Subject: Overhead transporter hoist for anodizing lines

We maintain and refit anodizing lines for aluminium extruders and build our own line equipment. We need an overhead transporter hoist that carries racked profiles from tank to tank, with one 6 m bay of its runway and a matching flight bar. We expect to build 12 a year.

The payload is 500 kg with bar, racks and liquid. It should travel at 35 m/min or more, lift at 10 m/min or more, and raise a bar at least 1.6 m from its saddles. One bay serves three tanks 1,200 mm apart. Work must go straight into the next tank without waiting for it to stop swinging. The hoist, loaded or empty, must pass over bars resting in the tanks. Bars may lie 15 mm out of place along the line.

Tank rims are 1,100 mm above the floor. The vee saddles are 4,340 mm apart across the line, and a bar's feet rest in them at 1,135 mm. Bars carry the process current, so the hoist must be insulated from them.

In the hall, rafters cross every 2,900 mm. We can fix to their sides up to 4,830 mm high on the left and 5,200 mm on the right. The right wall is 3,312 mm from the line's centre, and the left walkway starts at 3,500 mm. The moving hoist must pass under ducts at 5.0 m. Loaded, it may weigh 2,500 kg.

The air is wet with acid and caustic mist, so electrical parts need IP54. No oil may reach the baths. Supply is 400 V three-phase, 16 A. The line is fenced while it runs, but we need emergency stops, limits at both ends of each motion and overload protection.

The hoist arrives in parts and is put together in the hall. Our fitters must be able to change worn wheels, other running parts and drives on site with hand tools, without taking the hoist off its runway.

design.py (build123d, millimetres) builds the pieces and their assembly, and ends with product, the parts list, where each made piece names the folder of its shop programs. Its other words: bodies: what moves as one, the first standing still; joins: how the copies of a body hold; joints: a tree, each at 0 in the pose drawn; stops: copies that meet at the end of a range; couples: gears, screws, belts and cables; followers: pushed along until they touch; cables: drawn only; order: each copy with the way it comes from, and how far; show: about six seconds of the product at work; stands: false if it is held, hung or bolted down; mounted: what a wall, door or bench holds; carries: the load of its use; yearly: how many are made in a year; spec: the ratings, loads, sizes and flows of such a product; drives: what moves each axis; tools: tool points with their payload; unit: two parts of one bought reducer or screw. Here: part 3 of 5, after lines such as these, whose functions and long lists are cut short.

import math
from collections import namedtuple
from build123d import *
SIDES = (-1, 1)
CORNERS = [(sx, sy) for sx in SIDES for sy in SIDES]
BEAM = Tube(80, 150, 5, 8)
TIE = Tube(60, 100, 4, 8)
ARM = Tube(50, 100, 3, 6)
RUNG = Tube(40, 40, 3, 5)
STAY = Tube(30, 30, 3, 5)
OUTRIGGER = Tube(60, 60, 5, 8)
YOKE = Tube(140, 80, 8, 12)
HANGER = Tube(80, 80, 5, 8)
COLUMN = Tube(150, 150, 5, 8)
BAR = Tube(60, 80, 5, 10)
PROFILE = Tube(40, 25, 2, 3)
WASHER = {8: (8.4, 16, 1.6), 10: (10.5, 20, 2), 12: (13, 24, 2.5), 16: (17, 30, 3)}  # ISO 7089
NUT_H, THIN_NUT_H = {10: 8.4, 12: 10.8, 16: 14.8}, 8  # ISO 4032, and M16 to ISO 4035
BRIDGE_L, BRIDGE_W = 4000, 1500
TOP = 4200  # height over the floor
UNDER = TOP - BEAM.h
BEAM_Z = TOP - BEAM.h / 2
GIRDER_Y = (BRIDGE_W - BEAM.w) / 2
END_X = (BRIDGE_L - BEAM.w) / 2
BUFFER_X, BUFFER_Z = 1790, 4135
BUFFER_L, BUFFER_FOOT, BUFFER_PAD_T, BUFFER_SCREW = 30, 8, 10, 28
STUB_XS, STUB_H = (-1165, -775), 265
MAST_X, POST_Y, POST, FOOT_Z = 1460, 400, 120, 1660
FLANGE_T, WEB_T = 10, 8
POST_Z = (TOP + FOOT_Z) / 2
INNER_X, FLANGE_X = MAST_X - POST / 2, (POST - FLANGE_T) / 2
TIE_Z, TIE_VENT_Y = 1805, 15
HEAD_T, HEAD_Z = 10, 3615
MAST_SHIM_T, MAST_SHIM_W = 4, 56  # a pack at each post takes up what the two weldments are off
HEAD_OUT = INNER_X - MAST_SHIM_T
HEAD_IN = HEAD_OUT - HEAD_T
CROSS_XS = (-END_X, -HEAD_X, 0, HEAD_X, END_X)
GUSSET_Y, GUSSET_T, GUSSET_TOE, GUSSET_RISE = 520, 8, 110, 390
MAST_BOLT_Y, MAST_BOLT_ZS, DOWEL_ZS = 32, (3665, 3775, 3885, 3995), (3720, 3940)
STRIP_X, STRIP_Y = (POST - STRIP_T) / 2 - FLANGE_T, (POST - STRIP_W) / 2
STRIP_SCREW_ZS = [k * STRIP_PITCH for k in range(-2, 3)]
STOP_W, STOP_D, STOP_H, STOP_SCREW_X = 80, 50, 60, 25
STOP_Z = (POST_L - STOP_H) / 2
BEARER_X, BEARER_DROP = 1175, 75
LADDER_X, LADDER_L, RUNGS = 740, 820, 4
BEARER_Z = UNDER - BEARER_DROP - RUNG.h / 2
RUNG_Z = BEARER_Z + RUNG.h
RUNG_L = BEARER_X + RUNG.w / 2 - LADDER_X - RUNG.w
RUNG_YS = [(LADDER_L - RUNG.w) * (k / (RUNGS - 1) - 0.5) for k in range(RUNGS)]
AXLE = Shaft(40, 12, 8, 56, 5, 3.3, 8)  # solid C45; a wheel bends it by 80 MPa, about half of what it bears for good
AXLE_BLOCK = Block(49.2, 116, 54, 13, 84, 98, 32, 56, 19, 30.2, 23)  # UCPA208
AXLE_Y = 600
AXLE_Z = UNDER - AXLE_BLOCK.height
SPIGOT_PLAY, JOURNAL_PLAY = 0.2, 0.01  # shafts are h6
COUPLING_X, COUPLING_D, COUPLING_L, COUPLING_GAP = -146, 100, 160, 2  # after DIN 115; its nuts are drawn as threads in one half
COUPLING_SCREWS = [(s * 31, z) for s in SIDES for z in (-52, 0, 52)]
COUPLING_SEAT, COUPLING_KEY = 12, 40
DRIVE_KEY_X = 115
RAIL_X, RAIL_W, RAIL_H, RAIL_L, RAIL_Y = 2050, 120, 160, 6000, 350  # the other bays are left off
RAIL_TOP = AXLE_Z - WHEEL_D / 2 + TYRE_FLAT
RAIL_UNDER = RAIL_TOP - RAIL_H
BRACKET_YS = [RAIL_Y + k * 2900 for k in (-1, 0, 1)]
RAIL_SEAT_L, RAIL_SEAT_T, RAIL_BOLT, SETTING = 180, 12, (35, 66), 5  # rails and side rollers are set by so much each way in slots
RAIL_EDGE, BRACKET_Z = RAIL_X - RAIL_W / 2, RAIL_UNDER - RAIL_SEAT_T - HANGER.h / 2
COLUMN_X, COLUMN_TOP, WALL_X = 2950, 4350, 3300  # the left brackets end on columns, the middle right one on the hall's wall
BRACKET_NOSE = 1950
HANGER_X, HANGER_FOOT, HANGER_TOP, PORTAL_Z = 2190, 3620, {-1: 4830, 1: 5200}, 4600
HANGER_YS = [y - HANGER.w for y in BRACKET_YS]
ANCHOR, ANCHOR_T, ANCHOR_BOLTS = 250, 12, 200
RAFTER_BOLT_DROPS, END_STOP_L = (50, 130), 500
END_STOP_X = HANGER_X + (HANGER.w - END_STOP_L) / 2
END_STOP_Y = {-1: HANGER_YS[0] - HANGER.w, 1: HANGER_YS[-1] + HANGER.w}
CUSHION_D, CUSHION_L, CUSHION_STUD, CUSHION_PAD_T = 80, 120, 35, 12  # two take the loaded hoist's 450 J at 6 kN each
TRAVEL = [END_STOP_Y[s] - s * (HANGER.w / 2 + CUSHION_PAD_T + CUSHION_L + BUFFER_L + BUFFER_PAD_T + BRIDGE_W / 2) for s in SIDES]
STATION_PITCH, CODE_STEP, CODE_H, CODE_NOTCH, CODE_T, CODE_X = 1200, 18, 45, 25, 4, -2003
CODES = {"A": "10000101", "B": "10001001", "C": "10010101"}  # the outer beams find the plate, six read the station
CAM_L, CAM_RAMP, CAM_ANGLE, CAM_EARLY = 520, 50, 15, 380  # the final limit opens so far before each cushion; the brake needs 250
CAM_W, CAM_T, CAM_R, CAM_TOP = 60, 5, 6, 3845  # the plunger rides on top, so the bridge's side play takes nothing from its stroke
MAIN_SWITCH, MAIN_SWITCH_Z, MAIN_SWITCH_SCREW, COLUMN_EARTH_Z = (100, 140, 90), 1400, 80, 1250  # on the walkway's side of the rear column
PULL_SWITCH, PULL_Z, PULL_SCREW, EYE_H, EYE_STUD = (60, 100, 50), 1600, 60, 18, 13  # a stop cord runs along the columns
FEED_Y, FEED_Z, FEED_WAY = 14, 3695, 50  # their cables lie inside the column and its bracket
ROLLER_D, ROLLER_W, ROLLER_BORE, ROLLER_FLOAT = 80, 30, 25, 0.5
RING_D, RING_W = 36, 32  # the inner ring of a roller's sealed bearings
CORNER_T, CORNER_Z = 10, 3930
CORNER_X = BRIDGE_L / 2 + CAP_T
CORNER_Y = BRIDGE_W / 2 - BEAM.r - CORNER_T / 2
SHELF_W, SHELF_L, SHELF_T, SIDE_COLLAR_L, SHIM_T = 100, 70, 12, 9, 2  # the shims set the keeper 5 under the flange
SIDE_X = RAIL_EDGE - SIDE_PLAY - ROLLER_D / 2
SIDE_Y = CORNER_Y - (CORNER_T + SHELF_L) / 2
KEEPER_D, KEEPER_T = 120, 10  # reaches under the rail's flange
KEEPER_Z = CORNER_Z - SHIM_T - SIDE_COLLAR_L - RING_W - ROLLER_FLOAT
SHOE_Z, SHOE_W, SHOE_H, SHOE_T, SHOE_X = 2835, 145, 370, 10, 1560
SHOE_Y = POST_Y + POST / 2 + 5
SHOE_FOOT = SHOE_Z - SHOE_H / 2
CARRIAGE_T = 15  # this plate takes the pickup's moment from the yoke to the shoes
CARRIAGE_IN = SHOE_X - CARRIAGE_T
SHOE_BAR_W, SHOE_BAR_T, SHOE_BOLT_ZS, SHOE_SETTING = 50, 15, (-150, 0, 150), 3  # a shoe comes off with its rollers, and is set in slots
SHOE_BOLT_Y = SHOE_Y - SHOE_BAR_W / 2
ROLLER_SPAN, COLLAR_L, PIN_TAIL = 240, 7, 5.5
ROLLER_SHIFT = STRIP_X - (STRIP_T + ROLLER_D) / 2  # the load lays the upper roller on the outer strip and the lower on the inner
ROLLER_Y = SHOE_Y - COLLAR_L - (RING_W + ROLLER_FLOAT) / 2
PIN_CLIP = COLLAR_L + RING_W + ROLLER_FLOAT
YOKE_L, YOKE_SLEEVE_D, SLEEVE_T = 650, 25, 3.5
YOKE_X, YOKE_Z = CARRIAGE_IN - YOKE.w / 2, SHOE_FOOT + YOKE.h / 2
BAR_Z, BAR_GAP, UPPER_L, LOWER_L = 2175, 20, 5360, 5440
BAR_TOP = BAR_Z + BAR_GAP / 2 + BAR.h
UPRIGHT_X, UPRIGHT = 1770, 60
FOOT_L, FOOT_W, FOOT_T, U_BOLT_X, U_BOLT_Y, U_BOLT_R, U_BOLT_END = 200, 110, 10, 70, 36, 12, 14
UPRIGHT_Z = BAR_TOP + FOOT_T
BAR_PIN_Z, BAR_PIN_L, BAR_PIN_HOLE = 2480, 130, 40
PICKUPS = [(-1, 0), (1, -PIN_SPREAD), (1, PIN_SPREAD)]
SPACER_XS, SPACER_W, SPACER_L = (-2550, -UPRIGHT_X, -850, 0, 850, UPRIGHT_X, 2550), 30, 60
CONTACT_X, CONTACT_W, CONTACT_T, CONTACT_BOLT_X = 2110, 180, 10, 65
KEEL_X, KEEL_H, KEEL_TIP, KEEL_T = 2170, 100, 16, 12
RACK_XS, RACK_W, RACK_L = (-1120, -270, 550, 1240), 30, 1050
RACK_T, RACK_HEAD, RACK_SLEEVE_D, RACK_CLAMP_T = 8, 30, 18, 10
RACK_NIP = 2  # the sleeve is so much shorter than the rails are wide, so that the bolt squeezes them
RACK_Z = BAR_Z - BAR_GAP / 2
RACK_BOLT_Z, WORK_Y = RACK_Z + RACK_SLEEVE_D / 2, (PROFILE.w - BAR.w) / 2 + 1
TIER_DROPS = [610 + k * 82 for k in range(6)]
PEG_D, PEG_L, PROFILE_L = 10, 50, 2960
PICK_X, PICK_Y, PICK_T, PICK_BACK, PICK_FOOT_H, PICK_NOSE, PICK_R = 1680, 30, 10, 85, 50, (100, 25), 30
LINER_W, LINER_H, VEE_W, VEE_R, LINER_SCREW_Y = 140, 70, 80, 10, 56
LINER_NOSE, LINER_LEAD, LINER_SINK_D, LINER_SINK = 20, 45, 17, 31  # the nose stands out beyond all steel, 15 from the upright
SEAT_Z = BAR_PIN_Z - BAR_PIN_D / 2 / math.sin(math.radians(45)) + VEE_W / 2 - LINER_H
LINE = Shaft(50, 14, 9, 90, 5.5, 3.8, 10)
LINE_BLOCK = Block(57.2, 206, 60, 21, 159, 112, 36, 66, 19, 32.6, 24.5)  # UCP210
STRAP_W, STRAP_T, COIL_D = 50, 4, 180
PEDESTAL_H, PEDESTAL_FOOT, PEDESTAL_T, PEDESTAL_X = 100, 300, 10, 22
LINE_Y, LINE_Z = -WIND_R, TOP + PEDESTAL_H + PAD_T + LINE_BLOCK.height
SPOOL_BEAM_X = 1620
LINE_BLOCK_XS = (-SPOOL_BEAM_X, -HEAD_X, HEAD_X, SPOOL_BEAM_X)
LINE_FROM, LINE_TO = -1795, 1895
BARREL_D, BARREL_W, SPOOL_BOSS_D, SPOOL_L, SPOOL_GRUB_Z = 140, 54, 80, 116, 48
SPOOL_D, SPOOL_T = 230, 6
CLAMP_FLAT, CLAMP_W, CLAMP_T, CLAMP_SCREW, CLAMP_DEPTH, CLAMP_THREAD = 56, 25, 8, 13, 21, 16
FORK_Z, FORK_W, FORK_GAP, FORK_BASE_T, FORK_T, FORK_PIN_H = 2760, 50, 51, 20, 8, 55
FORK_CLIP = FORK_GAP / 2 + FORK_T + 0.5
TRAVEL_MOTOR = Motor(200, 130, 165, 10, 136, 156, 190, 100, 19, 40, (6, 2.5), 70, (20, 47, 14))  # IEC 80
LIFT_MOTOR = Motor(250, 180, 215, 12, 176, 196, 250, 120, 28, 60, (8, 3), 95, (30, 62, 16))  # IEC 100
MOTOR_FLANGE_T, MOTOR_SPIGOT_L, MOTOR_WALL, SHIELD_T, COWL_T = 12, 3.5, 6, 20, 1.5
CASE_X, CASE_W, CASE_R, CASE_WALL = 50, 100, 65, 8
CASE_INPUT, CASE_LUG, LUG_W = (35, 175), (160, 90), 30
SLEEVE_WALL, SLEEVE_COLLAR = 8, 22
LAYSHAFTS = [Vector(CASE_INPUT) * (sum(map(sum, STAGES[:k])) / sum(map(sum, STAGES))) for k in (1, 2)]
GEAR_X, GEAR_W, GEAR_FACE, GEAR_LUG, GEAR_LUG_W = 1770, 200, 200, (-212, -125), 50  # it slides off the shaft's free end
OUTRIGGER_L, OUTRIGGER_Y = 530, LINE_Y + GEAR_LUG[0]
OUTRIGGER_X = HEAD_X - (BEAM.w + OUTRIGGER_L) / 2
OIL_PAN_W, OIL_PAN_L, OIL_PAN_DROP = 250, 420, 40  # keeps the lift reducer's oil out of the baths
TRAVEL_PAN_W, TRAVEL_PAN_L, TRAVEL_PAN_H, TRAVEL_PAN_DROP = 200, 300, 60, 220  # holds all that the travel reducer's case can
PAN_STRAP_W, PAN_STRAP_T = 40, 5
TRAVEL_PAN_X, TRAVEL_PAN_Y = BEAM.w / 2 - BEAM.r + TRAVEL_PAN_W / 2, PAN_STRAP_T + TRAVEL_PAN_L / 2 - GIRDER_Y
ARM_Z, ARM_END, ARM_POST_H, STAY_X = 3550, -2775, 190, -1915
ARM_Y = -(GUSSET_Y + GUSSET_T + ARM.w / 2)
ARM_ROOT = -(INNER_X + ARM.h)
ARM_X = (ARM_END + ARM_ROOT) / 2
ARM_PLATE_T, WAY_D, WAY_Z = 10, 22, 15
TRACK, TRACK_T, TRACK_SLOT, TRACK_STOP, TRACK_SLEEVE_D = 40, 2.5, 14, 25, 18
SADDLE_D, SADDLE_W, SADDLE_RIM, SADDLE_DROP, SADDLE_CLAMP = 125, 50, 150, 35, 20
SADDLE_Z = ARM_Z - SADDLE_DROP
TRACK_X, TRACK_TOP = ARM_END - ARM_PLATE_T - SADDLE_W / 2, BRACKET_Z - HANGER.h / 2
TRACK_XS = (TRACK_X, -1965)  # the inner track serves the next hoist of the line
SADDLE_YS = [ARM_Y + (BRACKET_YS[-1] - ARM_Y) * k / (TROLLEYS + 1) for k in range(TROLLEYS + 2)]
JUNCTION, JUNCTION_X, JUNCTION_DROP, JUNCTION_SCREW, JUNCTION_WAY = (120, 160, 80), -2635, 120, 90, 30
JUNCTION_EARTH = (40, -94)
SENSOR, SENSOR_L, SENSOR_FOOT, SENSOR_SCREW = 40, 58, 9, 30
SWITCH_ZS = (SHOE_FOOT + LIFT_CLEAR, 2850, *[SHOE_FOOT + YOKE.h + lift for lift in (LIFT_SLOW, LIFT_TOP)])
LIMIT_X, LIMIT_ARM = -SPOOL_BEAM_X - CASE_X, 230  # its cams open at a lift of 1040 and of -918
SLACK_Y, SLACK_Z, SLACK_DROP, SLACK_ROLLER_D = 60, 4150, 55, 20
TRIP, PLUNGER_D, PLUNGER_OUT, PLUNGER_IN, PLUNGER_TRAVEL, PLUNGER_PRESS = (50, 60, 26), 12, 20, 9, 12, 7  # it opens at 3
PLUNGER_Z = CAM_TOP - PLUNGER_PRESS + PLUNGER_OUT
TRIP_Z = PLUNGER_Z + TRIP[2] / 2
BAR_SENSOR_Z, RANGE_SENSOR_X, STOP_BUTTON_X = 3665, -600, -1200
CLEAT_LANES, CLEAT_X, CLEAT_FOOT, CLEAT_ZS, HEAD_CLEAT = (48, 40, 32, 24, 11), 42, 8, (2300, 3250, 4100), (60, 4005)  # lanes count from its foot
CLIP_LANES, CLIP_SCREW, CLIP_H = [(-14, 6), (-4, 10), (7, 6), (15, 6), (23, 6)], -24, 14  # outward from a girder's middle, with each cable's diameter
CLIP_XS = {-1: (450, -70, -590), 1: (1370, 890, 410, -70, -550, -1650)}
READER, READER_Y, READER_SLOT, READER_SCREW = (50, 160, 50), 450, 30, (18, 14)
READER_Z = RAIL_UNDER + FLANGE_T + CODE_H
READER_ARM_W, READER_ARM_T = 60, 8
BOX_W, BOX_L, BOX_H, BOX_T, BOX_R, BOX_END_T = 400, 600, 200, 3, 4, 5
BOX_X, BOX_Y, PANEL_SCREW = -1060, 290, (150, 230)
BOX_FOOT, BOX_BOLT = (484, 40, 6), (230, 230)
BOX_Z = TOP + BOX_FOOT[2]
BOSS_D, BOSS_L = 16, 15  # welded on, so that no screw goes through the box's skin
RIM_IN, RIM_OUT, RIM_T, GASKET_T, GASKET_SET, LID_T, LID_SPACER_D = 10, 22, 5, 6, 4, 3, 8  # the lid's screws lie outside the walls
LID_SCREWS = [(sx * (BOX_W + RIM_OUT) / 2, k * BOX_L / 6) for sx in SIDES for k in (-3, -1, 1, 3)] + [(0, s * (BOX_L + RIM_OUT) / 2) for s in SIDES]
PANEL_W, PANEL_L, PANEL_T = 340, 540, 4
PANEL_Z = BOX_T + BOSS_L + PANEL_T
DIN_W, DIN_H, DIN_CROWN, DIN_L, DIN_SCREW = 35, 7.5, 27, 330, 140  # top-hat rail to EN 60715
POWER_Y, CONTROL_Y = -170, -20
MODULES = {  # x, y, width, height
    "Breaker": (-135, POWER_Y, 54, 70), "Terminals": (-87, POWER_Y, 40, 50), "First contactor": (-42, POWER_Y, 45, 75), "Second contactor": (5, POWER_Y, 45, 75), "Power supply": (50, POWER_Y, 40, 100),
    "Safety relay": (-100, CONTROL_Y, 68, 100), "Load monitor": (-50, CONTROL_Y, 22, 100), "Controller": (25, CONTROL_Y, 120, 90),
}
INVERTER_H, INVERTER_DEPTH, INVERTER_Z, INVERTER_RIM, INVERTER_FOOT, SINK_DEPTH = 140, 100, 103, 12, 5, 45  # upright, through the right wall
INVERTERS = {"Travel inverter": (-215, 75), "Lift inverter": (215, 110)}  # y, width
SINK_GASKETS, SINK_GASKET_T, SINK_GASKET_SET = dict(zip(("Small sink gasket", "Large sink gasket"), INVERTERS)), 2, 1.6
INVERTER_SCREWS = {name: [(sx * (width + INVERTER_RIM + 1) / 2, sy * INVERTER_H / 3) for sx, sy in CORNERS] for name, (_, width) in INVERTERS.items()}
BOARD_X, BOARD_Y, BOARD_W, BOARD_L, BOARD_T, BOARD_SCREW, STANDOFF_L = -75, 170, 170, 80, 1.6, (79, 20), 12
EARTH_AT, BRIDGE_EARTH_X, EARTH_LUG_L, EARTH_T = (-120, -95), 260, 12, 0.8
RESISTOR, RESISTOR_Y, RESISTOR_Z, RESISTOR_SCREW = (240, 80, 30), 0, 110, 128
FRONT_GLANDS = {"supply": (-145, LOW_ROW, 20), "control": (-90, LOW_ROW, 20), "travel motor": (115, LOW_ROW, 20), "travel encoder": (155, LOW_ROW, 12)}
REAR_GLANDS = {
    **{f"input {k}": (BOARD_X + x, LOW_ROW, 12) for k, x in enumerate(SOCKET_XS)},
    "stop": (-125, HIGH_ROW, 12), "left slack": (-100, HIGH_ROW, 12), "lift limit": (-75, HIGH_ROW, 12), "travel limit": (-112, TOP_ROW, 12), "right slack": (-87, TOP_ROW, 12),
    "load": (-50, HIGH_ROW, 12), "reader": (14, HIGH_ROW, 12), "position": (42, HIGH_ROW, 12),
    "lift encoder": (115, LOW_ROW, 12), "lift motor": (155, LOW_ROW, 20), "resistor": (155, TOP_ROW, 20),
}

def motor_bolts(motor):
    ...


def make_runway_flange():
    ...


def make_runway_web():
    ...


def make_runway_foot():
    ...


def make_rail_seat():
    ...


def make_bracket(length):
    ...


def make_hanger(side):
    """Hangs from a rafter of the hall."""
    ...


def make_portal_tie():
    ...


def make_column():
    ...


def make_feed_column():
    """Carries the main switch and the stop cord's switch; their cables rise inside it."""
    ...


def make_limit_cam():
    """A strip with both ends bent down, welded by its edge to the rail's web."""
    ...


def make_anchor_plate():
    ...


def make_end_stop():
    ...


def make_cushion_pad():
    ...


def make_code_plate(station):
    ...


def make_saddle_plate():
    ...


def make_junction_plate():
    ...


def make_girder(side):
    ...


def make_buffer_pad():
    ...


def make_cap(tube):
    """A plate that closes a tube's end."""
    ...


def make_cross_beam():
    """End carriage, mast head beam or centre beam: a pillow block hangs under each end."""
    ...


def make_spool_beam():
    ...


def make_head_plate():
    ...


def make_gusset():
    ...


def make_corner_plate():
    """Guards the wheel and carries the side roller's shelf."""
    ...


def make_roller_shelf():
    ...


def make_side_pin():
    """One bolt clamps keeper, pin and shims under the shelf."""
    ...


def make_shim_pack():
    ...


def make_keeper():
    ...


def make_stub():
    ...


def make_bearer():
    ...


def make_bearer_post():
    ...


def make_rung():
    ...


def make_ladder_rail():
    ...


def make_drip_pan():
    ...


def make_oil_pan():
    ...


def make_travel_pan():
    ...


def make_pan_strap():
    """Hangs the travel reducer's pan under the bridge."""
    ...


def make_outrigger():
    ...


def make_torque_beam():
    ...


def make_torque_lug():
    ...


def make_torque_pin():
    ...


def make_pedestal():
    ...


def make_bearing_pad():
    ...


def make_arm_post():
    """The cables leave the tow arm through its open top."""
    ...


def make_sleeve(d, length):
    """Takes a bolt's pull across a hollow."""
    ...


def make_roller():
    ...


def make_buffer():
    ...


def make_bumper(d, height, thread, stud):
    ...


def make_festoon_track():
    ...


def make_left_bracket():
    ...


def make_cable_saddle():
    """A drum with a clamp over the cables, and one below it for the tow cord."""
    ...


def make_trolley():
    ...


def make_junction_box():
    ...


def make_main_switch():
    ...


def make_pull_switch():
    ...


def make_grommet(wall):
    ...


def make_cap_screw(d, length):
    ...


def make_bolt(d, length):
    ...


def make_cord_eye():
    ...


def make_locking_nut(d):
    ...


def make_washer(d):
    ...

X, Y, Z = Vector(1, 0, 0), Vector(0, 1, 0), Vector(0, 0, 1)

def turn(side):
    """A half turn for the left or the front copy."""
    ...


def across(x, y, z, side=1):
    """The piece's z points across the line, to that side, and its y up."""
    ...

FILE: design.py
def along(x, y, z, side=1):
    """The piece's z points along the line, to that side, and its y up."""
    return Plane((x, y, z), x_dir=X * -side, z_dir=Y * side).location


def leftward(x, y, z):
    """The piece's z points left, and its keyway toward the rear."""
    return Plane((x, y, z), x_dir=Y, z_dir=-X).location


def sign(value):
    return -1 if value < 0 else 1


def grub(shaft, z, way):
    """A set screw whose tip bears on the shaft, from the hub's +y or -y."""
    return Pos(0, way * ((shaft.d - JOURNAL_PLAY) / 2 + shaft.grub), z) * Rot(-90 * way, 0, 0)


OVER = Rot(0, 180, 0)
COLUMNS = [Pos(-COLUMN_X - COLUMN.w / 2, y) for y in BRACKET_YS]
LEFT_BRACKETS = [Pos(-BRACKET_NOSE, y, BRACKET_Z) * turn(-1) for y in BRACKET_YS]
MAIN_SWITCH_AT, COLUMN_EARTH = (COLUMNS[-1] * along(0, COLUMN.h / 2, z) for z in (MAIN_SWITCH_Z, COLUMN_EARTH_Z))
*CORD_EYES, PULL_SWITCH_AT = [p * across(-COLUMN.w / 2, 0, PULL_Z, -1) for p in COLUMNS]
TRACK_STOPS = [across(x - TRACK / 2, RAIL_Y + s * (RAIL_L / 2 - TRACK_STOP), TRACK_TOP - TRACK / 2, -1) for x in TRACK_XS for s in SIDES]
RAIL_SEATS = [Pos(s * RAIL_X, y, RAIL_UNDER - RAIL_SEAT_T) for s in SIDES for y in BRACKET_YS]
RAIL_HOLES = [p * Pos(sx * RAIL_BOLT[0], sy * RAIL_BOLT[1]) * OVER for p in RAIL_SEATS for sx, sy in CORNERS]
CUSHIONS = [along(sx * BUFFER_X, END_STOP_Y[sy] - sy * HANGER.w / 2, BUFFER_Z, -sy) for sx, sy in CORNERS]
POSTS = [Pos(sx * MAST_X, sy * POST_Y, POST_Z) * turn(sy) for sx, sy in CORNERS]
INNER_FLANGES = ("Inner flange LH", "Inner flange RH")
STOPS = [post * Pos(0, (WEB_T + STOP_D) / 2, s * STOP_Z) * Rot(0, 90 + 90 * s, 0) for post in POSTS for s in SIDES]
ROLLER_PINS = [along(sx * (MAST_X + s * ROLLER_SHIFT), sy * SHOE_Y, SHOE_Z + s * ROLLER_SPAN / 2, -sy) for sx, sy in CORNERS for s in SIDES]
SHOE_HOLES = [across(sx * SHOE_X, sy * SHOE_BOLT_Y, SHOE_Z + z, sx) for sx, sy in CORNERS for z in SHOE_BOLT_ZS]
CARRIAGE_ROLLERS = [p * Pos(0, 0, SHOE_Y - ROLLER_Y) for p in ROLLER_PINS]
SIDE_ROLLERS = [Pos(sx * SIDE_X, sy * SIDE_Y, KEEPER_Z + (RING_W + ROLLER_FLOAT) / 2) for sx, sy in CORNERS]
SEATS = [Pos(s * PICK_X, y, SEAT_Z) * turn(s) for s, y in PICKUPS]
LINER_HOLES = [p * Pos(0, s * LINER_SCREW_Y, LINER_H - LINER_SINK) for p in SEATS for s in SIDES]
U_BOLTS = [Pos(sx * UPRIGHT_X + s * U_BOLT_X, 0, BAR_TOP - BAR.h) for sx, s in CORNERS]
CONTACT_HOLES = [along(side * CONTACT_X + sx * CONTACT_BOLT_X, -BAR.w / 2 - CONTACT_T, BAR_Z + sz * (BAR.h + BAR_GAP) / 2, -1) for side in SIDES for sx, sz in CORNERS]
MAST_HOLES = [across(sx * HEAD_IN, sy * (POST_Y - MAST_BOLT_Y), z, -sx) for sx, sy in CORNERS for z in MAST_BOLT_ZS]
AXLE_BLOCKS = [across(x, sy * AXLE_Y, AXLE_Z, -sign(x)) for sy in SIDES for x in CROSS_XS]
LINE_BLOCKS = [across(x, LINE_Y, LINE_Z, sign(x - sign(x) * MAST_X)) for x in LINE_BLOCK_XS]
LINE_HOLES = [Pos(x, LINE_Y + s * LINE_BLOCK.bolts / 2, LINE_Z - LINE_BLOCK.height + LINE_BLOCK.foot) for x in LINE_BLOCK_XS for s in SIDES]
WHEELS = [(across if sx > 0 else leftward)(sx * RAIL_X, sy * AXLE_Y, AXLE_Z) for sx, sy in CORNERS]
COUPLINGS = [across(COUPLING_X, sy * AXLE_Y, AXLE_Z) for sy in SIDES]
SPOOLS = [across(s * MAST_X, LINE_Y, LINE_Z) for s in SIDES]
FORKS = [across(s * MAST_X, 0, FORK_Z + FORK_PIN_H) for s in SIDES]
SHELVES = [Pos(sx * SIDE_X, sy * SIDE_Y, CORNER_Z) for sx, sy in CORNERS]
BUFFERS = [along(sx * BUFFER_X, sy * BRIDGE_W / 2, BUFFER_Z, sy) for sx, sy in CORNERS]
TRAVEL_CASE, ENCODER_CASE = (across(CASE_X, sy * AXLE_Y, AXLE_Z) for sy in SIDES)
LIMIT_CASE = across(LIMIT_X, LINE_Y, LINE_Z, -1)
ENCODER_LUG, LIMIT_LUG = (-CASE_LUG[0], CASE_LUG[1]), (0, -LIMIT_ARM)
TORQUE_PINS = [TRAVEL_CASE * Pos(*CASE_LUG), ENCODER_CASE * Pos(*ENCODER_LUG), LIMIT_CASE * Pos(*LIMIT_LUG)]
LIFT_CASE = across(GEAR_X, LINE_Y, LINE_Z)
CLEVIS_PINS = [*FORKS, LIFT_CASE * Pos(*GEAR_LUG)]
MOTORS = {"Travel": (TRAVEL_MOTOR, TRAVEL_CASE * Pos(*CASE_INPUT, CASE_W)), "Lift": (LIFT_MOTOR, Plane((GEAR_X, LINE_Y + GEAR_FACE, LINE_Z), x_dir=Z, z_dir=Y).location)}
JUNCTIONS = [along(JUNCTION_X, ARM_Y + ARM.w / 2, ARM_Z - ARM.h / 2 - JUNCTION_DROP, -1), along(JUNCTION_X, BRACKET_YS[-1] - HANGER.w / 2, TRACK_TOP - JUNCTION_DROP)]
SWITCHES = [along(-MAST_X, POST_Y - WEB_T / 2, z, -1) for z in SWITCH_ZS]
SLACK_SWITCHES = [across(s * HEAD_OUT, s * SLACK_Y, SLACK_Z, s) for s in SIDES]
BAR_SENSOR = across(-HEAD_IN, 0, BAR_SENSOR_Z)
CLIPS = [Pos(x, s * GIRDER_Y, TOP) * turn(s) for s in SIDES for x in CLIP_XS[s]]
CLEATS = [*[along(-MAST_X, POST_Y - WEB_T / 2, z, -1) * turn(-1) for z in CLEAT_ZS], across(-HEAD_IN, *HEAD_CLEAT)]
RANGE_SENSOR = along(RANGE_SENSOR_X, BRIDGE_W / 2, BEAM_Z)
STOP_BUTTON = along(STOP_BUTTON_X, POST_Y + TIE.w / 2, TIE_Z) * Rot(0, 0, 90)
READER_FACE = CODE_X + READER[0] / 2
TRIP_X = READER_FACE - TRIP[0] / 2
BOX = Pos(BOX_X, BOX_Y, BOX_Z)
PANEL = BOX * Pos(0, 0, PANEL_Z)
BOARD_Z = PANEL_Z - PANEL_T + STANDOFF_L
BOARD_POSTS = [BOX * Pos(BOARD_X + k * BOARD_SCREW[0], BOARD_Y + s * BOARD_SCREW[1], BOARD_Z) for k in (-1, 0, 1) for s in SIDES]
LID_Z = BOX_H + RIM_T + GASKET_SET
RESISTOR_AT = BOX * across(BOX_W / 2 + BOSS_L, RESISTOR_Y, RESISTOR_Z) * Rot(0, 0, 90)
EARTH_BOSSES = [BOX * across(BOX_T - BOX_W / 2, -110, 150), BOX * across(BOX_W / 2, 100, 40), BOX * Pos(*EARTH_AT, LID_Z) * OVER]
EARTHS = dict(zip(("panel", "inside", "outside", "lid", "bridge"), [PANEL * Pos(*EARTH_AT), *[p * Pos(0, 0, BOSS_L) for p in EARTH_BOSSES], BOX * Pos(BRIDGE_EARTH_X, BOX_BOLT[1], -BOX_FOOT[2])]))
EARTHS |= {"arm": JUNCTIONS[0] * Pos(*JUNCTION_EARTH), "runway": JUNCTIONS[1] * Pos(*JUNCTION_EARTH), "column": COLUMN_EARTH}
INVERTER_AT = {name: BOX * across(BOX_W / 2 + SINK_GASKET_SET, y, INVERTER_Z) for name, (y, _) in INVERTERS.items()}
GLANDS = [(along(BOX_X + x, BOX_Y + s * BOX_L / 2, BOX_Z + z, s), thread) for s, row in zip(SIDES, (FRONT_GLANDS, REAR_GLANDS)) for x, z, thread in row.values()]

AT = {
    # Runway
    "Anchor plate": COLUMNS + [across(WALL_X, RAIL_Y, BRACKET_Z)],
    "Column": [p * Pos(0, 0, ANCHOR_T) for p in COLUMNS[:-1]],
    "Feed column": [COLUMNS[-1] * Pos(0, 0, ANCHOR_T)],
    "Column cap": [p * Pos(0, 0, COLUMN_TOP) for p in COLUMNS],
    "Left bracket": LEFT_BRACKETS,
    "Right bracket": [Pos(RAIL_EDGE, RAIL_Y, BRACKET_Z)],
    "Short bracket": [Pos(RAIL_EDGE, y, BRACKET_Z) for y in BRACKET_YS[::2]],
    "Rail seat": RAIL_SEATS,
    "Rail washer": RAIL_HOLES,
    "Rail bolt": [p * Pos(0, 0, WASHER[10][2]) for p in RAIL_HOLES],
    "Left hanger": [Pos(-HANGER_X, y, HANGER_FOOT) for y in HANGER_YS],
    "Right hanger": [Pos(HANGER_X, y, HANGER_FOOT) for y in HANGER_YS],
    "Portal tie": [Pos(0, y, PORTAL_Z) for y in HANGER_YS],
    "Runway flange": [Pos(s * RAIL_X, RAIL_Y, RAIL_TOP - FLANGE_T / 2) for s in SIDES],
    "Runway foot": [Pos(s * RAIL_X, RAIL_Y, RAIL_UNDER + FLANGE_T / 2) for s in SIDES],
    "Runway web": [Pos(s * RAIL_X, RAIL_Y, RAIL_TOP - RAIL_H / 2) for s in SIDES],
    "End stop": [Pos(sx * END_STOP_X, END_STOP_Y[sy], BUFFER_Z) * turn(sx) for sx, sy in CORNERS],
    "Runway cap": [across(x, y, BRACKET_Z, s) for x, s in ((-BRACKET_NOSE, 1), (RAIL_EDGE, -1)) for y in BRACKET_YS]
    + [across(HANGER_X + HANGER.w / 2, y, BRACKET_Z) for y in BRACKET_YS[::2]]
    + [Pos(s * HANGER_X, y, z) * end for s in SIDES for y in HANGER_YS for z, end in ((HANGER_FOOT, OVER), (HANGER_TOP[s], Pos()))],
    "Stop cap": [across(sx * END_STOP_X + s * END_STOP_L / 2, END_STOP_Y[sy], BUFFER_Z, s) for sx, sy in CORNERS for s in SIDES],
    "Cushion pad": CUSHIONS,
    "Cushion": [p * Pos(0, 0, CUSHION_PAD_T) for p in CUSHIONS],
    **{f"Code plate {station}": [Pos(CODE_X, READER_Y + (k - 1) * STATION_PITCH, RAIL_UNDER + FLANGE_T)] for k, station in enumerate(CODES)},
    "Limit cam": [Pos((WEB_T + CAM_W) / 2 - RAIL_X, READER_Y + end + s * (CAM_L / 2 - CAM_RAMP - CAM_EARLY), CAM_TOP - CAM_T / 2) for s, end in zip(SIDES, TRAVEL)],
    "Main switch": [MAIN_SWITCH_AT],
    "Pull switch": [PULL_SWITCH_AT],
    "Switch screw": [p * Pos(0, s * screw, SENSOR_FOOT) for p, screw in ((MAIN_SWITCH_AT, MAIN_SWITCH_SCREW), (PULL_SWITCH_AT, PULL_SCREW)) for s in SIDES],
    "Cord eye": CORD_EYES,
    "Feed grommet": [Pos(JUNCTION_X + s * JUNCTION_WAY, BRACKET_YS[-1] + s * FEED_Y, TRACK_TOP) for s in SIDES],
    # Festoon
    "Festoon track": [Pos(x, RAIL_Y, TRACK_TOP - TRACK / 2) for x in TRACK_XS],
    "Track screw": [Pos(x, y, TRACK_TOP - TRACK_T) * OVER for x in TRACK_XS for y in BRACKET_YS],
    "Track stop": TRACK_STOPS,
    "Track sleeve": [p * Pos(0, 0, -TRACK_T) * OVER for p in TRACK_STOPS],
    "Track nut": [p * Pos(0, 0, -TRACK) * OVER for p in TRACK_STOPS],
    "Trolley": [across(TRACK_X, y, SADDLE_Z) for y in SADDLE_YS[1:-1]],
    "Saddle plate": [Pos(ARM_END, SADDLE_YS[-1], SADDLE_Z)],
    "Cable saddle": [across(TRACK_X, y, SADDLE_Z) for y in (SADDLE_YS[0], SADDLE_YS[-1])],
    "Saddle screw": [across(TRACK_X - SADDLE_W / 2, y, SADDLE_Z, -1) for y in (SADDLE_YS[0], SADDLE_YS[-1])],
    "Junction plate": JUNCTIONS,
    "Junction box": JUNCTIONS,
    "Junction screw": [p * Pos(0, s * JUNCTION_SCREW, SENSOR_FOOT) for p in JUNCTIONS for s in SIDES],
    # Bridge
    "Front girder": [Pos(0, -GIRDER_Y, BEAM_Z)],
    "Rear girder": [Pos(0, GIRDER_Y, BEAM_Z)],
    "Girder cap": [across(sx * BRIDGE_L / 2, sy * GIRDER_Y, BEAM_Z, sx) for sx, sy in CORNERS],
    "Cross beam": [Pos(x, 0, BEAM_Z) for x in CROSS_XS],
    "Head plate": [Pos(s * (HEAD_OUT - HEAD_T / 2), 0, HEAD_Z) * turn(s) for s in SIDES],
    "Gusset": [Pos(sx * HEAD_OUT, sy * (GUSSET_Y + GUSSET_T / 2), HEAD_Z) * turn(sx) for sx, sy in CORNERS],
    "Spool beam": [Pos(s * SPOOL_BEAM_X, 0, BEAM_Z) for s in SIDES],
    "Corner plate": [Pos(sx * CORNER_X, sy * CORNER_Y, CORNER_Z) * turn(sx) for sx, sy in CORNERS],
    "Roller shelf": SHELVES,
    "Shim pack": [p * OVER for p in SHELVES],
    "Side pin": [p * OVER * Pos(0, 0, SHIM_T) for p in SHELVES],
    "Keeper washer": [p * Pos(0, 0, SHELF_T) for p in SHELVES],
    "Keeper nut": [p * Pos(0, 0, SHELF_T + WASHER[12][2]) for p in SHELVES],
    "Side roller": SIDE_ROLLERS,
    "Keeper": [Pos(sx * SIDE_X, sy * SIDE_Y, KEEPER_Z) for sx, sy in CORNERS],
    "Keeper bolt": [Pos(sx * SIDE_X, sy * SIDE_Y, KEEPER_Z - KEEPER_T) * OVER for sx, sy in CORNERS],
    "Buffer pad": BUFFERS,
    "Buffer": [p * Pos(0, 0, BUFFER_PAD_T) for p in BUFFERS],
    "Buffer screw": [p * Pos(s * BUFFER_SCREW, 0, BUFFER_PAD_T + BUFFER_FOOT) for p in BUFFERS for s in SIDES],
    "Stub": [Pos(x, -GIRDER_Y, TOP) for x in STUB_XS],
    "Bearer post": [Pos(sx * BEARER_X, sy * GIRDER_Y, UNDER) for sx, sy in CORNERS],
    "Bearer": [Pos(s * BEARER_X, 0, BEARER_Z) for s in SIDES],
    "Rung": [Pos(s * (LADDER_X + RUNG.w + RUNG_L / 2), y, RUNG_Z) for s in SIDES for y in RUNG_YS],
    "Ladder rail": [Pos(s * (LADDER_X + RUNG.w / 2), 0, RUNG_Z) * turn(s) for s in SIDES],
    "Tube cap": [Pos(x, -GIRDER_Y, TOP + STUB_H) for x in STUB_XS]
    + [along(sx * BEARER_X, sy * (GIRDER_Y + RUNG.w / 2), BEARER_Z, sy) for sx, sy in CORNERS]
    + [along(sx * (LADDER_X + RUNG.w / 2), sy * LADDER_L / 2, RUNG_Z, sy) for sx, sy in CORNERS],
    "Drip pan": [Pos(s * (LADDER_X + (RUNG.w + RUNG_L) / 2), 0, RUNG_Z + RUNG.h / 2) for s in SIDES],
    "Outrigger": [Pos(s * OUTRIGGER_X, y, TOP - OUTRIGGER.h / 2) for s, y in ((1, OUTRIGGER_Y), (-1, OUTRIGGER_Y), (-1, BOX_Y - BOX_BOLT[1]), (-1, BOX_Y + BOX_BOLT[1]))],
    "Torque beam": [Pos((SPOOL_BEAM_X + END_X) / 2, OUTRIGGER_Y, TOP - OUTRIGGER.h / 2)],
    "Oil pan": [Pos(SPOOL_BEAM_X + (BEAM.w + OIL_PAN_W) / 2, OUTRIGGER_Y + (OUTRIGGER.w + OIL_PAN_L) / 2, TOP - OIL_PAN_DROP)],
    "Travel pan": [Pos(TRAVEL_PAN_X, TRAVEL_PAN_Y, UNDER - TRAVEL_PAN_DROP)],
    "Pan strap": [Pos(TRAVEL_PAN_X + PAN_STRAP_W, TRAVEL_PAN_Y - TRAVEL_PAN_L / 2, UNDER), Pos(TRAVEL_PAN_X - TRAVEL_PAN_W / 2, TRAVEL_PAN_Y + TRAVEL_PAN_L / 3, UNDER) * Rot(0, 0, -90)],
    "Torque lug": [Pos(GEAR_X + s * (FORK_GAP + FORK_T) / 2, OUTRIGGER_Y, TOP) for s in SIDES],
    "Torque pin": TORQUE_PINS,
    "Pedestal": [Pos(x + s * PEDESTAL_X, LINE_Y, TOP) for x in LINE_BLOCK_XS for s in SIDES],
    "Bearing pad": [Pos(x, LINE_Y, TOP + PEDESTAL_H) for x in LINE_BLOCK_XS],
    "Arm post": [Pos(ARM_ROOT + ARM.h / 2, ARM_Y, ARM_Z - ARM.h / 2)],
    "Tow arm": [Pos(ARM_X, ARM_Y, ARM_Z)],
    "Arm plate": [Pos(ARM_END, ARM_Y, ARM_Z)],
    "Arm stay": [Pos(STAY_X, ARM_Y + (ARM.w - STAY.w) / 2, ARM_Z + ARM.h / 2)],
    "Grommet": [Pos(JUNCTION_X + s * JUNCTION_WAY, ARM_Y, ARM_Z - ARM.h / 2) for s in SIDES] + [across(ARM_ROOT + ARM.wall, ARM_Y, ARM_Z + s * WAY_Z, -1) for s in SIDES],
    "Reader arm": [Pos(READER_FACE + READER_ARM_T / 2, READER_Y, READER_Z)],
    # Masts
    "Post web": [POSTS[0], *POSTS[2:]],
    "Switch web": [POSTS[1]],
    **{name: [p * Pos(side * FLANGE_X, 0) for p, (sx, sy) in zip(POSTS, CORNERS) if sx * sy == -side] for side, name in zip(SIDES, INNER_FLANGES)},
    "Outer flange": [p * Rot(0, 90 - 90 * sx * sy, 0) * Pos(FLANGE_X, 0) for p, (sx, sy) in zip(POSTS, CORNERS)],
    "Front tie": [Pos(0, -POST_Y, TIE_Z)],
    "Rear tie": [Pos(0, POST_Y, TIE_Z)],
    "Wear strip": [p * Pos(s * STRIP_X, STRIP_Y) for p in POSTS for s in SIDES],
    "Strip screw": [p * across(s * POST / 2, STRIP_Y, z, s) for p in POSTS for s in SIDES for z in STRIP_SCREW_ZS],
    "Mast shim": [Pos(sx * (INNER_X - MAST_SHIM_T / 2), sy * (POST_Y - MAST_BOLT_Y), HEAD_Z) for sx, sy in CORNERS],
    "Mast dowel": [across(sx * HEAD_IN, sy * (POST_Y - MAST_BOLT_Y), z, sx) for sx, sy in CORNERS for z in DOWEL_ZS],
    "Mast washer": MAST_HOLES,
    "Mast bolt": [p * Pos(0, 0, WASHER[16][2]) for p in MAST_HOLES],
    "Mast nut": [p * Pos(0, 0, -HEAD_T - MAST_SHIM_T - FLANGE_T) * OVER for p in MAST_HOLES],
    "Stop block": STOPS,
    "Bumper": [p * Pos(0, 0, STOP_H / 2) for p in STOPS],
    "Stop screw": [p * along(s * STOP_SCREW_X, -STOP_D / 2 - WEB_T, 0, -1) for p in STOPS for s in SIDES],
    # Axles
    "Left axle": [leftward(COUPLING_X - COUPLING_GAP / 2, s * AXLE_Y, AXLE_Z) for s in SIDES],
    "Right axle": [across(COUPLING_X + COUPLING_GAP / 2, s * AXLE_Y, AXLE_Z) for s in SIDES],
    "Axle bearing": AXLE_BLOCKS,
    "Axle bearing ring": AXLE_BLOCKS,
    "Axle bearing screw": [Pos(x, sy * AXLE_Y + s * AXLE_BLOCK.bolts / 2, UNDER + BEAM.wall) for x in CROSS_XS for sy, s in CORNERS],
    "Hole plug": [Pos(x, sy * AXLE_Y + s * AXLE_BLOCK.bolts / 2, TOP) for x in CROSS_XS for sy, s in CORNERS],
    "Wheel hub": WHEELS,
    "Tyre": WHEELS,
    "Wheel key": WHEELS,
    "Taper bush": WHEELS,
    "Coupling shell": COUPLINGS,
    "Coupling cap": COUPLINGS,
    "Coupling key": [p * Pos(0, 0, s * COUPLING_KEY) for p in COUPLINGS for s in SIDES],

    "Coupling screw": [p * across(-COUPLING_SEAT, y, z, -1) for p in COUPLINGS for y, z in COUPLING_SCREWS],
    "Drive key": [across(DRIVE_KEY_X, -AXLE_Y, AXLE_Z)],
    "Axle set screw": [p * grub(AXLE, AXLE_BLOCK.grub_z, -1) for p in AXLE_BLOCKS]
    + [p * grub(AXLE, CASE_W + SLEEVE_COLLAR / 2, -1) for p in (TRAVEL_CASE, ENCODER_CASE)],
    "Travel reducer": [TRAVEL_CASE],
    "Travel output": [TRAVEL_CASE],
    "Slow layshaft": [TRAVEL_CASE * Pos(LAYSHAFTS[0])],
    "Fast layshaft": [TRAVEL_CASE * Pos(LAYSHAFTS[1])],
    "Position encoder": [ENCODER_CASE],
    "Encoder sleeve": [ENCODER_CASE],
    "Torque bush": TORQUE_PINS,
    "Torque circlip": [p * Pos(0, 0, LUG_W + ROLLER_FLOAT) for p in TORQUE_PINS],
    # Lift shaft
    "Winch shaft": [across(LINE_FROM, LINE_Y, LINE_Z)],
    "Lift bearing": LINE_BLOCKS,
    "Lift bearing ring": LINE_BLOCKS,
    "Lift bearing washer": LINE_HOLES,
    "Lift bearing bolt": [p * Pos(0, 0, WASHER[16][2]) for p in LINE_HOLES],
    "Lift key": [*SPOOLS, LIFT_CASE],
    "Lift set screw": [p * grub(LINE, LINE_BLOCK.grub_z, 1) for p in LINE_BLOCKS] + [p * grub(LINE, SPOOL_GRUB_Z, 1) for p in SPOOLS]
    + [LIFT_CASE * grub(LINE, (GEAR_W + SLEEVE_COLLAR) / 2, 1), LIMIT_CASE * grub(LINE, CASE_W + SLEEVE_COLLAR / 2, 1)],
    "Spool hub": SPOOLS,
    "Spool flange": [p * Pos(0, 0, s * (BARREL_W + SPOOL_T) / 2) for p in SPOOLS for s in SIDES],
    "Strap clamp": [Pos(s * MAST_X, LINE_Y - CLAMP_FLAT - STRAP_T - CLAMP_T / 2, LINE_Z) for s in SIDES],
    "Clamp screw": [along(sx * MAST_X + s * CLAMP_SCREW, LINE_Y - CLAMP_FLAT - STRAP_T - CLAMP_T, LINE_Z, -1) for sx, s in CORNERS],
    "Strap coil": SPOOLS,
    "Lift reducer": [LIFT_CASE],
    "Lift output": [LIFT_CASE],
    "Arm bush": [CLEVIS_PINS[-1] * Pos(0, 0, -GEAR_LUG_W / 2)],
    "Load pin": [CLEVIS_PINS[-1]],
    "Lift limit": [LIMIT_CASE],
    "Limit sleeve": [LIMIT_CASE],
    # Carriages
    "Carriage plate": [Pos(s * (SHOE_X - CARRIAGE_T / 2), 0, SHOE_FOOT) for s in SIDES],
    "Shoe plate": [Pos(sx * MAST_X, sy * (SHOE_Y + SHOE_T / 2), SHOE_Z) * turn(sx) for sx, sy in CORNERS],
    "Shoe bar": [Pos(sx * (CARRIAGE_IN - SHOE_BAR_T / 2), sy * SHOE_BOLT_Y, SHOE_Z) for sx, sy in CORNERS],
    "Shoe washer": SHOE_HOLES,
    "Shoe bolt": [p * Pos(0, 0, WASHER[10][2]) for p in SHOE_HOLES],
    "Yoke": [Pos(s * YOKE_X, 0, YOKE_Z) * turn(s) for s in SIDES],
    "Yoke sleeve": [Pos(s * MAST_X, 0, SHOE_FOOT) for s in SIDES],
    "Yoke cap": [along(sx * YOKE_X, sy * YOKE_L / 2, YOKE_Z, sy) for sx, sy in CORNERS],
    "Roller pin": ROLLER_PINS,
    "Carriage roller": CARRIAGE_ROLLERS,
    "Roller ring": SIDE_ROLLERS + CARRIAGE_ROLLERS,
    "Roller circlip": [p * Pos(0, 0, PIN_CLIP) for p in ROLLER_PINS],
    "Thrust button": [p * Pos(0, 0, PIN_CLIP + PIN_TAIL) for p in ROLLER_PINS],
    "Pickup cheek": [Pos(sx * CARRIAGE_IN, y + s * PICK_Y, SHOE_FOOT) * turn(sx) for sx, y in PICKUPS for s in SIDES],
    "Pickup seat": SEATS,
    "Vee liner": SEATS,
    "Liner washer": LINER_HOLES,
    "Liner screw": [p * Pos(0, 0, WASHER[8][2]) for p in LINER_HOLES],
    "Fork base": [Pos(s * MAST_X, 0, FORK_Z) for s in SIDES],
    "Fork cheek": [Pos(sx * MAST_X + s * (FORK_GAP + FORK_T) / 2, 0, FORK_Z) for sx, s in CORNERS],
    "Fork pin": FORKS,
    "Fork circlip": [p * end * Pos(0, 0, FORK_CLIP) for p in CLEVIS_PINS for end in (OVER, Pos())],
    "Trim washer": [Pos(s * MAST_X, 0, SHOE_FOOT) * OVER for s in SIDES],
    "Trim bolt": [Pos(s * MAST_X, 0, SHOE_FOOT - WASHER[16][2]) * OVER for s in SIDES],
    "Trim nut": [Pos(s * MAST_X, 0, SHOE_FOOT + YOKE.h) for s in SIDES],
    "Lock nut": [Pos(s * MAST_X, 0, FORK_Z - THIN_NUT_H) for s in SIDES],
    "Strap eye": FORKS,
    # Flight bar
    "Upper rail": [Pos(0, 0, BAR_Z + (BAR_GAP + BAR.h) / 2)],
    "Lower rail": [Pos(0, 0, BAR_Z - (BAR_GAP + BAR.h) / 2)],
    "Bar spacer": [Pos(x, 0, BAR_Z) for x in SPACER_XS],
    "Contact plate": [Pos(sx * CONTACT_X, sy * (BAR.w + CONTACT_T) / 2, BAR_Z) for sx, sy in CORNERS],
    "Contact bolt": CONTACT_HOLES,
    "Contact nut": [p * Pos(0, 0, -BAR.w - 2 * CONTACT_T) * OVER for p in CONTACT_HOLES],
    "Keel": [Pos(s * KEEL_X, 0, RACK_Z - BAR.h) for s in SIDES],
    "Upright foot": [Pos(s * UPRIGHT_X, 0, BAR_TOP) for s in SIDES],
    "U-bolt": U_BOLTS,
    "U-bolt nut": [p * Pos(0, s * U_BOLT_Y, BAR.h + FOOT_T) for p in U_BOLTS for s in SIDES],
    "Upright": [Pos(-UPRIGHT_X, 0, UPRIGHT_Z)],
    "Short upright": [Pos(UPRIGHT_X, 0, UPRIGHT_Z)],
    "Cross head": [Pos(UPRIGHT_X, 0, BAR_PIN_Z)],
    "Upright rib": [Pos(s * (UPRIGHT_X + UPRIGHT / 2), 0, UPRIGHT_Z) * turn(s) for s in SIDES],
    "Lifting pin": [across(s * (UPRIGHT_X - UPRIGHT / 2), y, BAR_PIN_Z, -s) for s, y in PICKUPS],
    "Rack rod": [Pos(x, -(BAR.w + RACK_T) / 2, RACK_Z) for x in RACK_XS],
    "Rack sleeve": [along(x, (RACK_NIP - BAR.w) / 2, RACK_BOLT_Z) for x in RACK_XS],
    "Rack clamp": [along(x, BAR.w / 2, RACK_BOLT_Z) for x in RACK_XS],
    "Rack bolt": [along(x, -BAR.w / 2 - RACK_T, RACK_BOLT_Z, -1) for x in RACK_XS],
    "Rack peg": [along(x, -BAR.w / 2 - RACK_T, RACK_Z - drop) for x in RACK_XS for drop in TIER_DROPS],
    "Work profile": [Pos(0, WORK_Y, RACK_Z - drop + (PEG_D + PROFILE.h) / 2) for drop in TIER_DROPS],
    # Sensors
    "Lift switch": SWITCHES,
    "Slack switch": SLACK_SWITCHES,
    "Travel limit": [Pos(TRIP_X, READER_Y, TRIP_Z)],
    "Limit plunger": [Pos(TRIP_X, READER_Y, PLUNGER_Z)],
    "Limit screw": [across(READER_FACE + READER_ARM_T, READER_Y + s * READER_SCREW[0], TRIP_Z) for s in SIDES],
    "Bar sensor": [BAR_SENSOR],
    "Range sensor": [RANGE_SENSOR],
    "Stop button": [STOP_BUTTON],
    "Station reader": [Pos(CODE_X, READER_Y, READER_Z)],
    "Sensor screw": [p * Pos(0, s * SENSOR_SCREW, SENSOR_FOOT) for p in (*SWITCHES, *SLACK_SWITCHES, BAR_SENSOR, RANGE_SENSOR) for s in SIDES]
    + [across(READER_FACE + READER_ARM_T, READER_Y + s * READER_SCREW[0], READER_Z + READER_SCREW[1]) for s in SIDES],
    "Button screw": [STOP_BUTTON * Pos(0, s * SENSOR_SCREW, SENSOR_FOOT) for s in SIDES],
    "Cable bush": [across(-INNER_X, POST_Y - TIE_VENT_Y, TIE_Z, -1), STOP_BUTTON * Pos(0, 0, -FLANGE_T)],
    "Cable clip": CLIPS,
    "Clip screw": [p * Pos(0, CLIP_SCREW, CLIP_H) for p in CLIPS],
    "Cable cleat": CLEATS,
    "Cleat screw": [p * Pos(0, 0, CLEAT_FOOT) for p in CLEATS],
    # Control box
    "Box shell": [BOX],
    "Box front": [BOX * Pos(0, (BOX_END_T - BOX_L) / 2)],
    "Box back": [BOX * Pos(0, (BOX_L - BOX_END_T) / 2)],
    "Box rim": [BOX * Pos(0, 0, BOX_H)],
    "Box gasket": [BOX * Pos(0, 0, BOX_H + RIM_T - (GASKET_T - GASKET_SET) / 2)],
    "Box lid": [BOX * Pos(0, 0, LID_Z)],
    "Lid screw": [BOX * Pos(x, y, LID_Z + LID_T) for x, y in LID_SCREWS],
    "Small gland": [p for p, thread in GLANDS if thread == 12],
    "Large gland": [p for p, thread in GLANDS if thread == 20],
    "Lid spacer": [BOX * Pos(x, y, BOX_H + RIM_T) for x, y in LID_SCREWS],
    "Box foot": [Pos(BOX_X, BOX_Y + s * BOX_BOLT[1], TOP) for s in SIDES],
    "Foot screw": [BOX * Pos(sx * BOX_BOLT[0], sy * BOX_BOLT[1]) for sx, sy in CORNERS],
    "Box boss": [BOX * Pos(sx * PANEL_SCREW[0], sy * PANEL_SCREW[1], BOX_T) for sx, sy in CORNERS] + [RESISTOR_AT * Pos(0, s * RESISTOR_SCREW, -BOSS_L) for s in SIDES] + EARTH_BOSSES,
    "Panel": [PANEL],
    "Panel screw": [PANEL * Pos(sx * PANEL_SCREW[0], sy * PANEL_SCREW[1]) for sx, sy in CORNERS],
    "DIN rail": [PANEL * Pos(0, y) for y in (POWER_Y, CONTROL_Y)],
    "Rail screw": [PANEL * Pos(s * DIN_SCREW, y, 1) for y in (POWER_Y, CONTROL_Y) for s in SIDES],
    **{name: [p * Pos(0, 0, k * EARTH_T) for p in EARTHS.values()] for k, name in enumerate(("Lock washer", "Earth lug", "Earth screw"))},
    **{name: [PANEL * Pos(x, y, DIN_H)] for name, (x, y, _, _) in MODULES.items()},
    **{name: [p] for name, p in INVERTER_AT.items()},
    **{name: [INVERTER_AT[inverter] * Pos(0, 0, -SINK_GASKET_SET / 2)] for name, inverter in SINK_GASKETS.items()},
    "Brake resistor": [RESISTOR_AT],
    "Unit screw": [p * Pos(x, y, INVERTER_FOOT) for name, p in INVERTER_AT.items() for x, y in INVERTER_SCREWS[name]] + [RESISTOR_AT * Pos(0, s * RESISTOR_SCREW, INVERTER_FOOT) for s in SIDES],
    "Standoff": [p * Pos(0, 0, -STANDOFF_L) for p in BOARD_POSTS],
    "Sensor board": [BOX * Pos(BOARD_X, BOARD_Y, BOARD_Z)],
    "Board screw": [p * Pos(0, 0, BOARD_T) for p in BOARD_POSTS],
}
for axis, (motor, flange) in MOTORS.items():
    AT |= {f"{axis} {part}": [flange] for part in ("input", "motor frame", "stator", "rotor")}
    AT |= {f"{axis} {part}": [flange * Pos(0, 0, motor.length)] for part in ("brake", "fan cowl")}
    AT[f"{axis} motor bearing"] = [flange * Pos(0, 0, motor.length / 2 + s * (motor.length / 2 - SHIELD_T + motor.bearing[2] / 2)) for s in SIDES]
    AT[f"{axis} encoder"] = [flange * Pos(0, 0, motor.length + motor.tail)]
    AT[f"{axis} motor screw"] = [flange * Pos(x, y, MOTOR_FLANGE_T) for x, y in motor_bolts(motor)]


def placed(piece, name):
    return [place * piece for place in AT[name]]


if __name__ == "__main__":
    assembly = Compound(children=[
        *placed(make_anchor_plate(), "Anchor plate"),  # Anchor plate
        *placed(make_left_bracket(), "Left bracket"),  # Left bracket
        *placed(make_bracket(WALL_X - RAIL_EDGE), "Right bracket"),  # Right bracket
        *placed(make_bracket(HANGER_X + HANGER.w / 2 - RAIL_EDGE), "Short bracket"),  # Short bracket
        *placed(make_rail_seat(), "Rail seat"),  # Rail seat
        *placed(make_washer(10), "Rail washer"),  # Rail washer
        *placed(make_bolt(10, 25), "Rail bolt"),  # Rail bolt
        *placed(make_column(), "Column"),  # Column
        *placed(make_feed_column(), "Feed column"),  # Feed column
        *placed(make_cap(COLUMN), "Column cap"),  # Column cap
        *placed(make_hanger(-1), "Left hanger"),  # Left hanger
        *placed(make_hanger(1), "Right hanger"),  # Right hanger
        *placed(make_portal_tie(), "Portal tie"),  # Portal tie
        *placed(make_runway_flange(), "Runway flange"),  # Runway flange
        *placed(make_runway_foot(), "Runway foot"),  # Runway foot
        *placed(make_runway_web(), "Runway web"),  # Runway web
        *placed(make_end_stop(), "End stop"),  # End stop
        *placed(make_cap(HANGER), "Runway cap"),  # Runway cap
        *placed(make_cap(HANGER), "Stop cap"),  # Stop cap
        *placed(make_cushion_pad(), "Cushion pad"),  # Cushion pad
        *placed(make_bumper(CUSHION_D, CUSHION_L, 12, CUSHION_STUD), "Cushion"),  # Cushion
        *placed(make_code_plate("A"), "Code plate A"),  # Code plate A
        *placed(make_code_plate("B"), "Code plate B"),  # Code plate B
        *placed(make_code_plate("C"), "Code plate C"),  # Code plate C
        *placed(make_limit_cam(), "Limit cam"),  # Limit cam
        *placed(make_main_switch(), "Main switch"),  # Main switch
        *placed(make_pull_switch(), "Pull switch"),  # Pull switch
        *placed(make_cap_screw(5, 16), "Switch screw"),  # Switch screw
        *placed(make_cord_eye(), "Cord eye"),  # Cord eye
        *placed(make_grommet(HANGER.wall), "Feed grommet"),  # Feed grommet
        *placed(make_festoon_track(), "Festoon track"),  # Festoon track
        *placed(make_cap_screw(8, 10), "Track screw"),  # Track screw
        *placed(make_bolt(10, 55), "Track stop"),  # Track stop
        *placed(make_sleeve(TRACK_SLEEVE_D, TRACK - 2 * TRACK_T), "Track sleeve"),  # Track sleeve
        *placed(make_locking_nut(10), "Track nut"),  # Track nut
        *placed(make_trolley(), "Trolley"),  # Trolley
        *placed(make_saddle_plate(), "Saddle plate"),  # Saddle plate
        *placed(make_cable_saddle(), "Cable saddle"),  # Cable saddle
        *placed(make_cap_screw(10, 60), "Saddle screw"),  # Saddle screw
        *placed(make_junction_plate(), "Junction plate"),  # Junction plate
        *placed(make_junction_box(), "Junction box"),  # Junction box
        *placed(make_cap_screw(5, 16), "Junction screw"),  # Junction screw
        *placed(make_girder(-1), "Front girder"),  # Front girder
        *placed(make_girder(1), "Rear girder"),  # Rear girder
        *placed(make_cap(BEAM), "Girder cap"),  # Girder cap
        *placed(make_cross_beam(), "Cross beam"),  # Cross beam
        *placed(make_head_plate(), "Head plate"),  # Head plate
        *placed(make_gusset(), "Gusset"),  # Gusset
        *placed(make_spool_beam(), "Spool beam"),  # Spool beam
        *placed(make_corner_plate(), "Corner plate"),  # Corner plate
        *placed(make_roller_shelf(), "Roller shelf"),  # Roller shelf
        *placed(make_side_pin(), "Side pin"),  # Side pin
        *placed(make_shim_pack(), "Shim pack"),  # Shim pack
        *placed(make_washer(12), "Keeper washer"),  # Keeper washer
        *placed(make_locking_nut(12), "Keeper nut"),  # Keeper nut
        *placed(make_roller(), "Side roller"),  # Side roller
        *placed(make_keeper(), "Keeper"),  # Keeper
        *placed(make_bolt(12, 90), "Keeper bolt"),  # Keeper bolt
        *placed(make_buffer_pad(), "Buffer pad"),  # Buffer pad
        *placed(make_buffer(), "Buffer"),  # Buffer
        *placed(make_cap_screw(8, 16), "Buffer screw"),  # Buffer screw
        *placed(make_stub(), "Stub"),  # Stub
        *placed(make_bearer_post(), "Bearer post"),  # Bearer post
        *placed(make_bearer(), "Bearer"),  # Bearer
        *placed(make_rung(), "Rung"),  # Rung
        *placed(make_ladder_rail(), "Ladder rail"),  # Ladder rail
        *placed(make_cap(RUNG), "Tube cap"),  # Tube cap
        *placed(make_drip_pan(), "Drip pan"),  # Drip pan
        *placed(make_outrigger(), "Outrigger"),  # Outrigger
        *placed(make_torque_beam(), "Torque beam"),  # Torque beam
        *placed(make_oil_pan(), "Oil pan"),  # Oil pan
        *placed(make_travel_pan(), "Travel pan"),  # Travel pan
        *placed(make_pan_strap(), "Pan strap"),  # Pan strap
        *placed(make_torque_lug(), "Torque lug"),  # Torque lug
        *placed(make_torque_pin(), "Torque pin"),  # Torque pin
        *placed(make_pedestal(), "Pedestal"),  # Pedestal
        *placed(make_bearing_pad(), "Bearing pad"),  # Bearing pad
        *placed(make_arm_post(), "Arm post"),  # Arm post
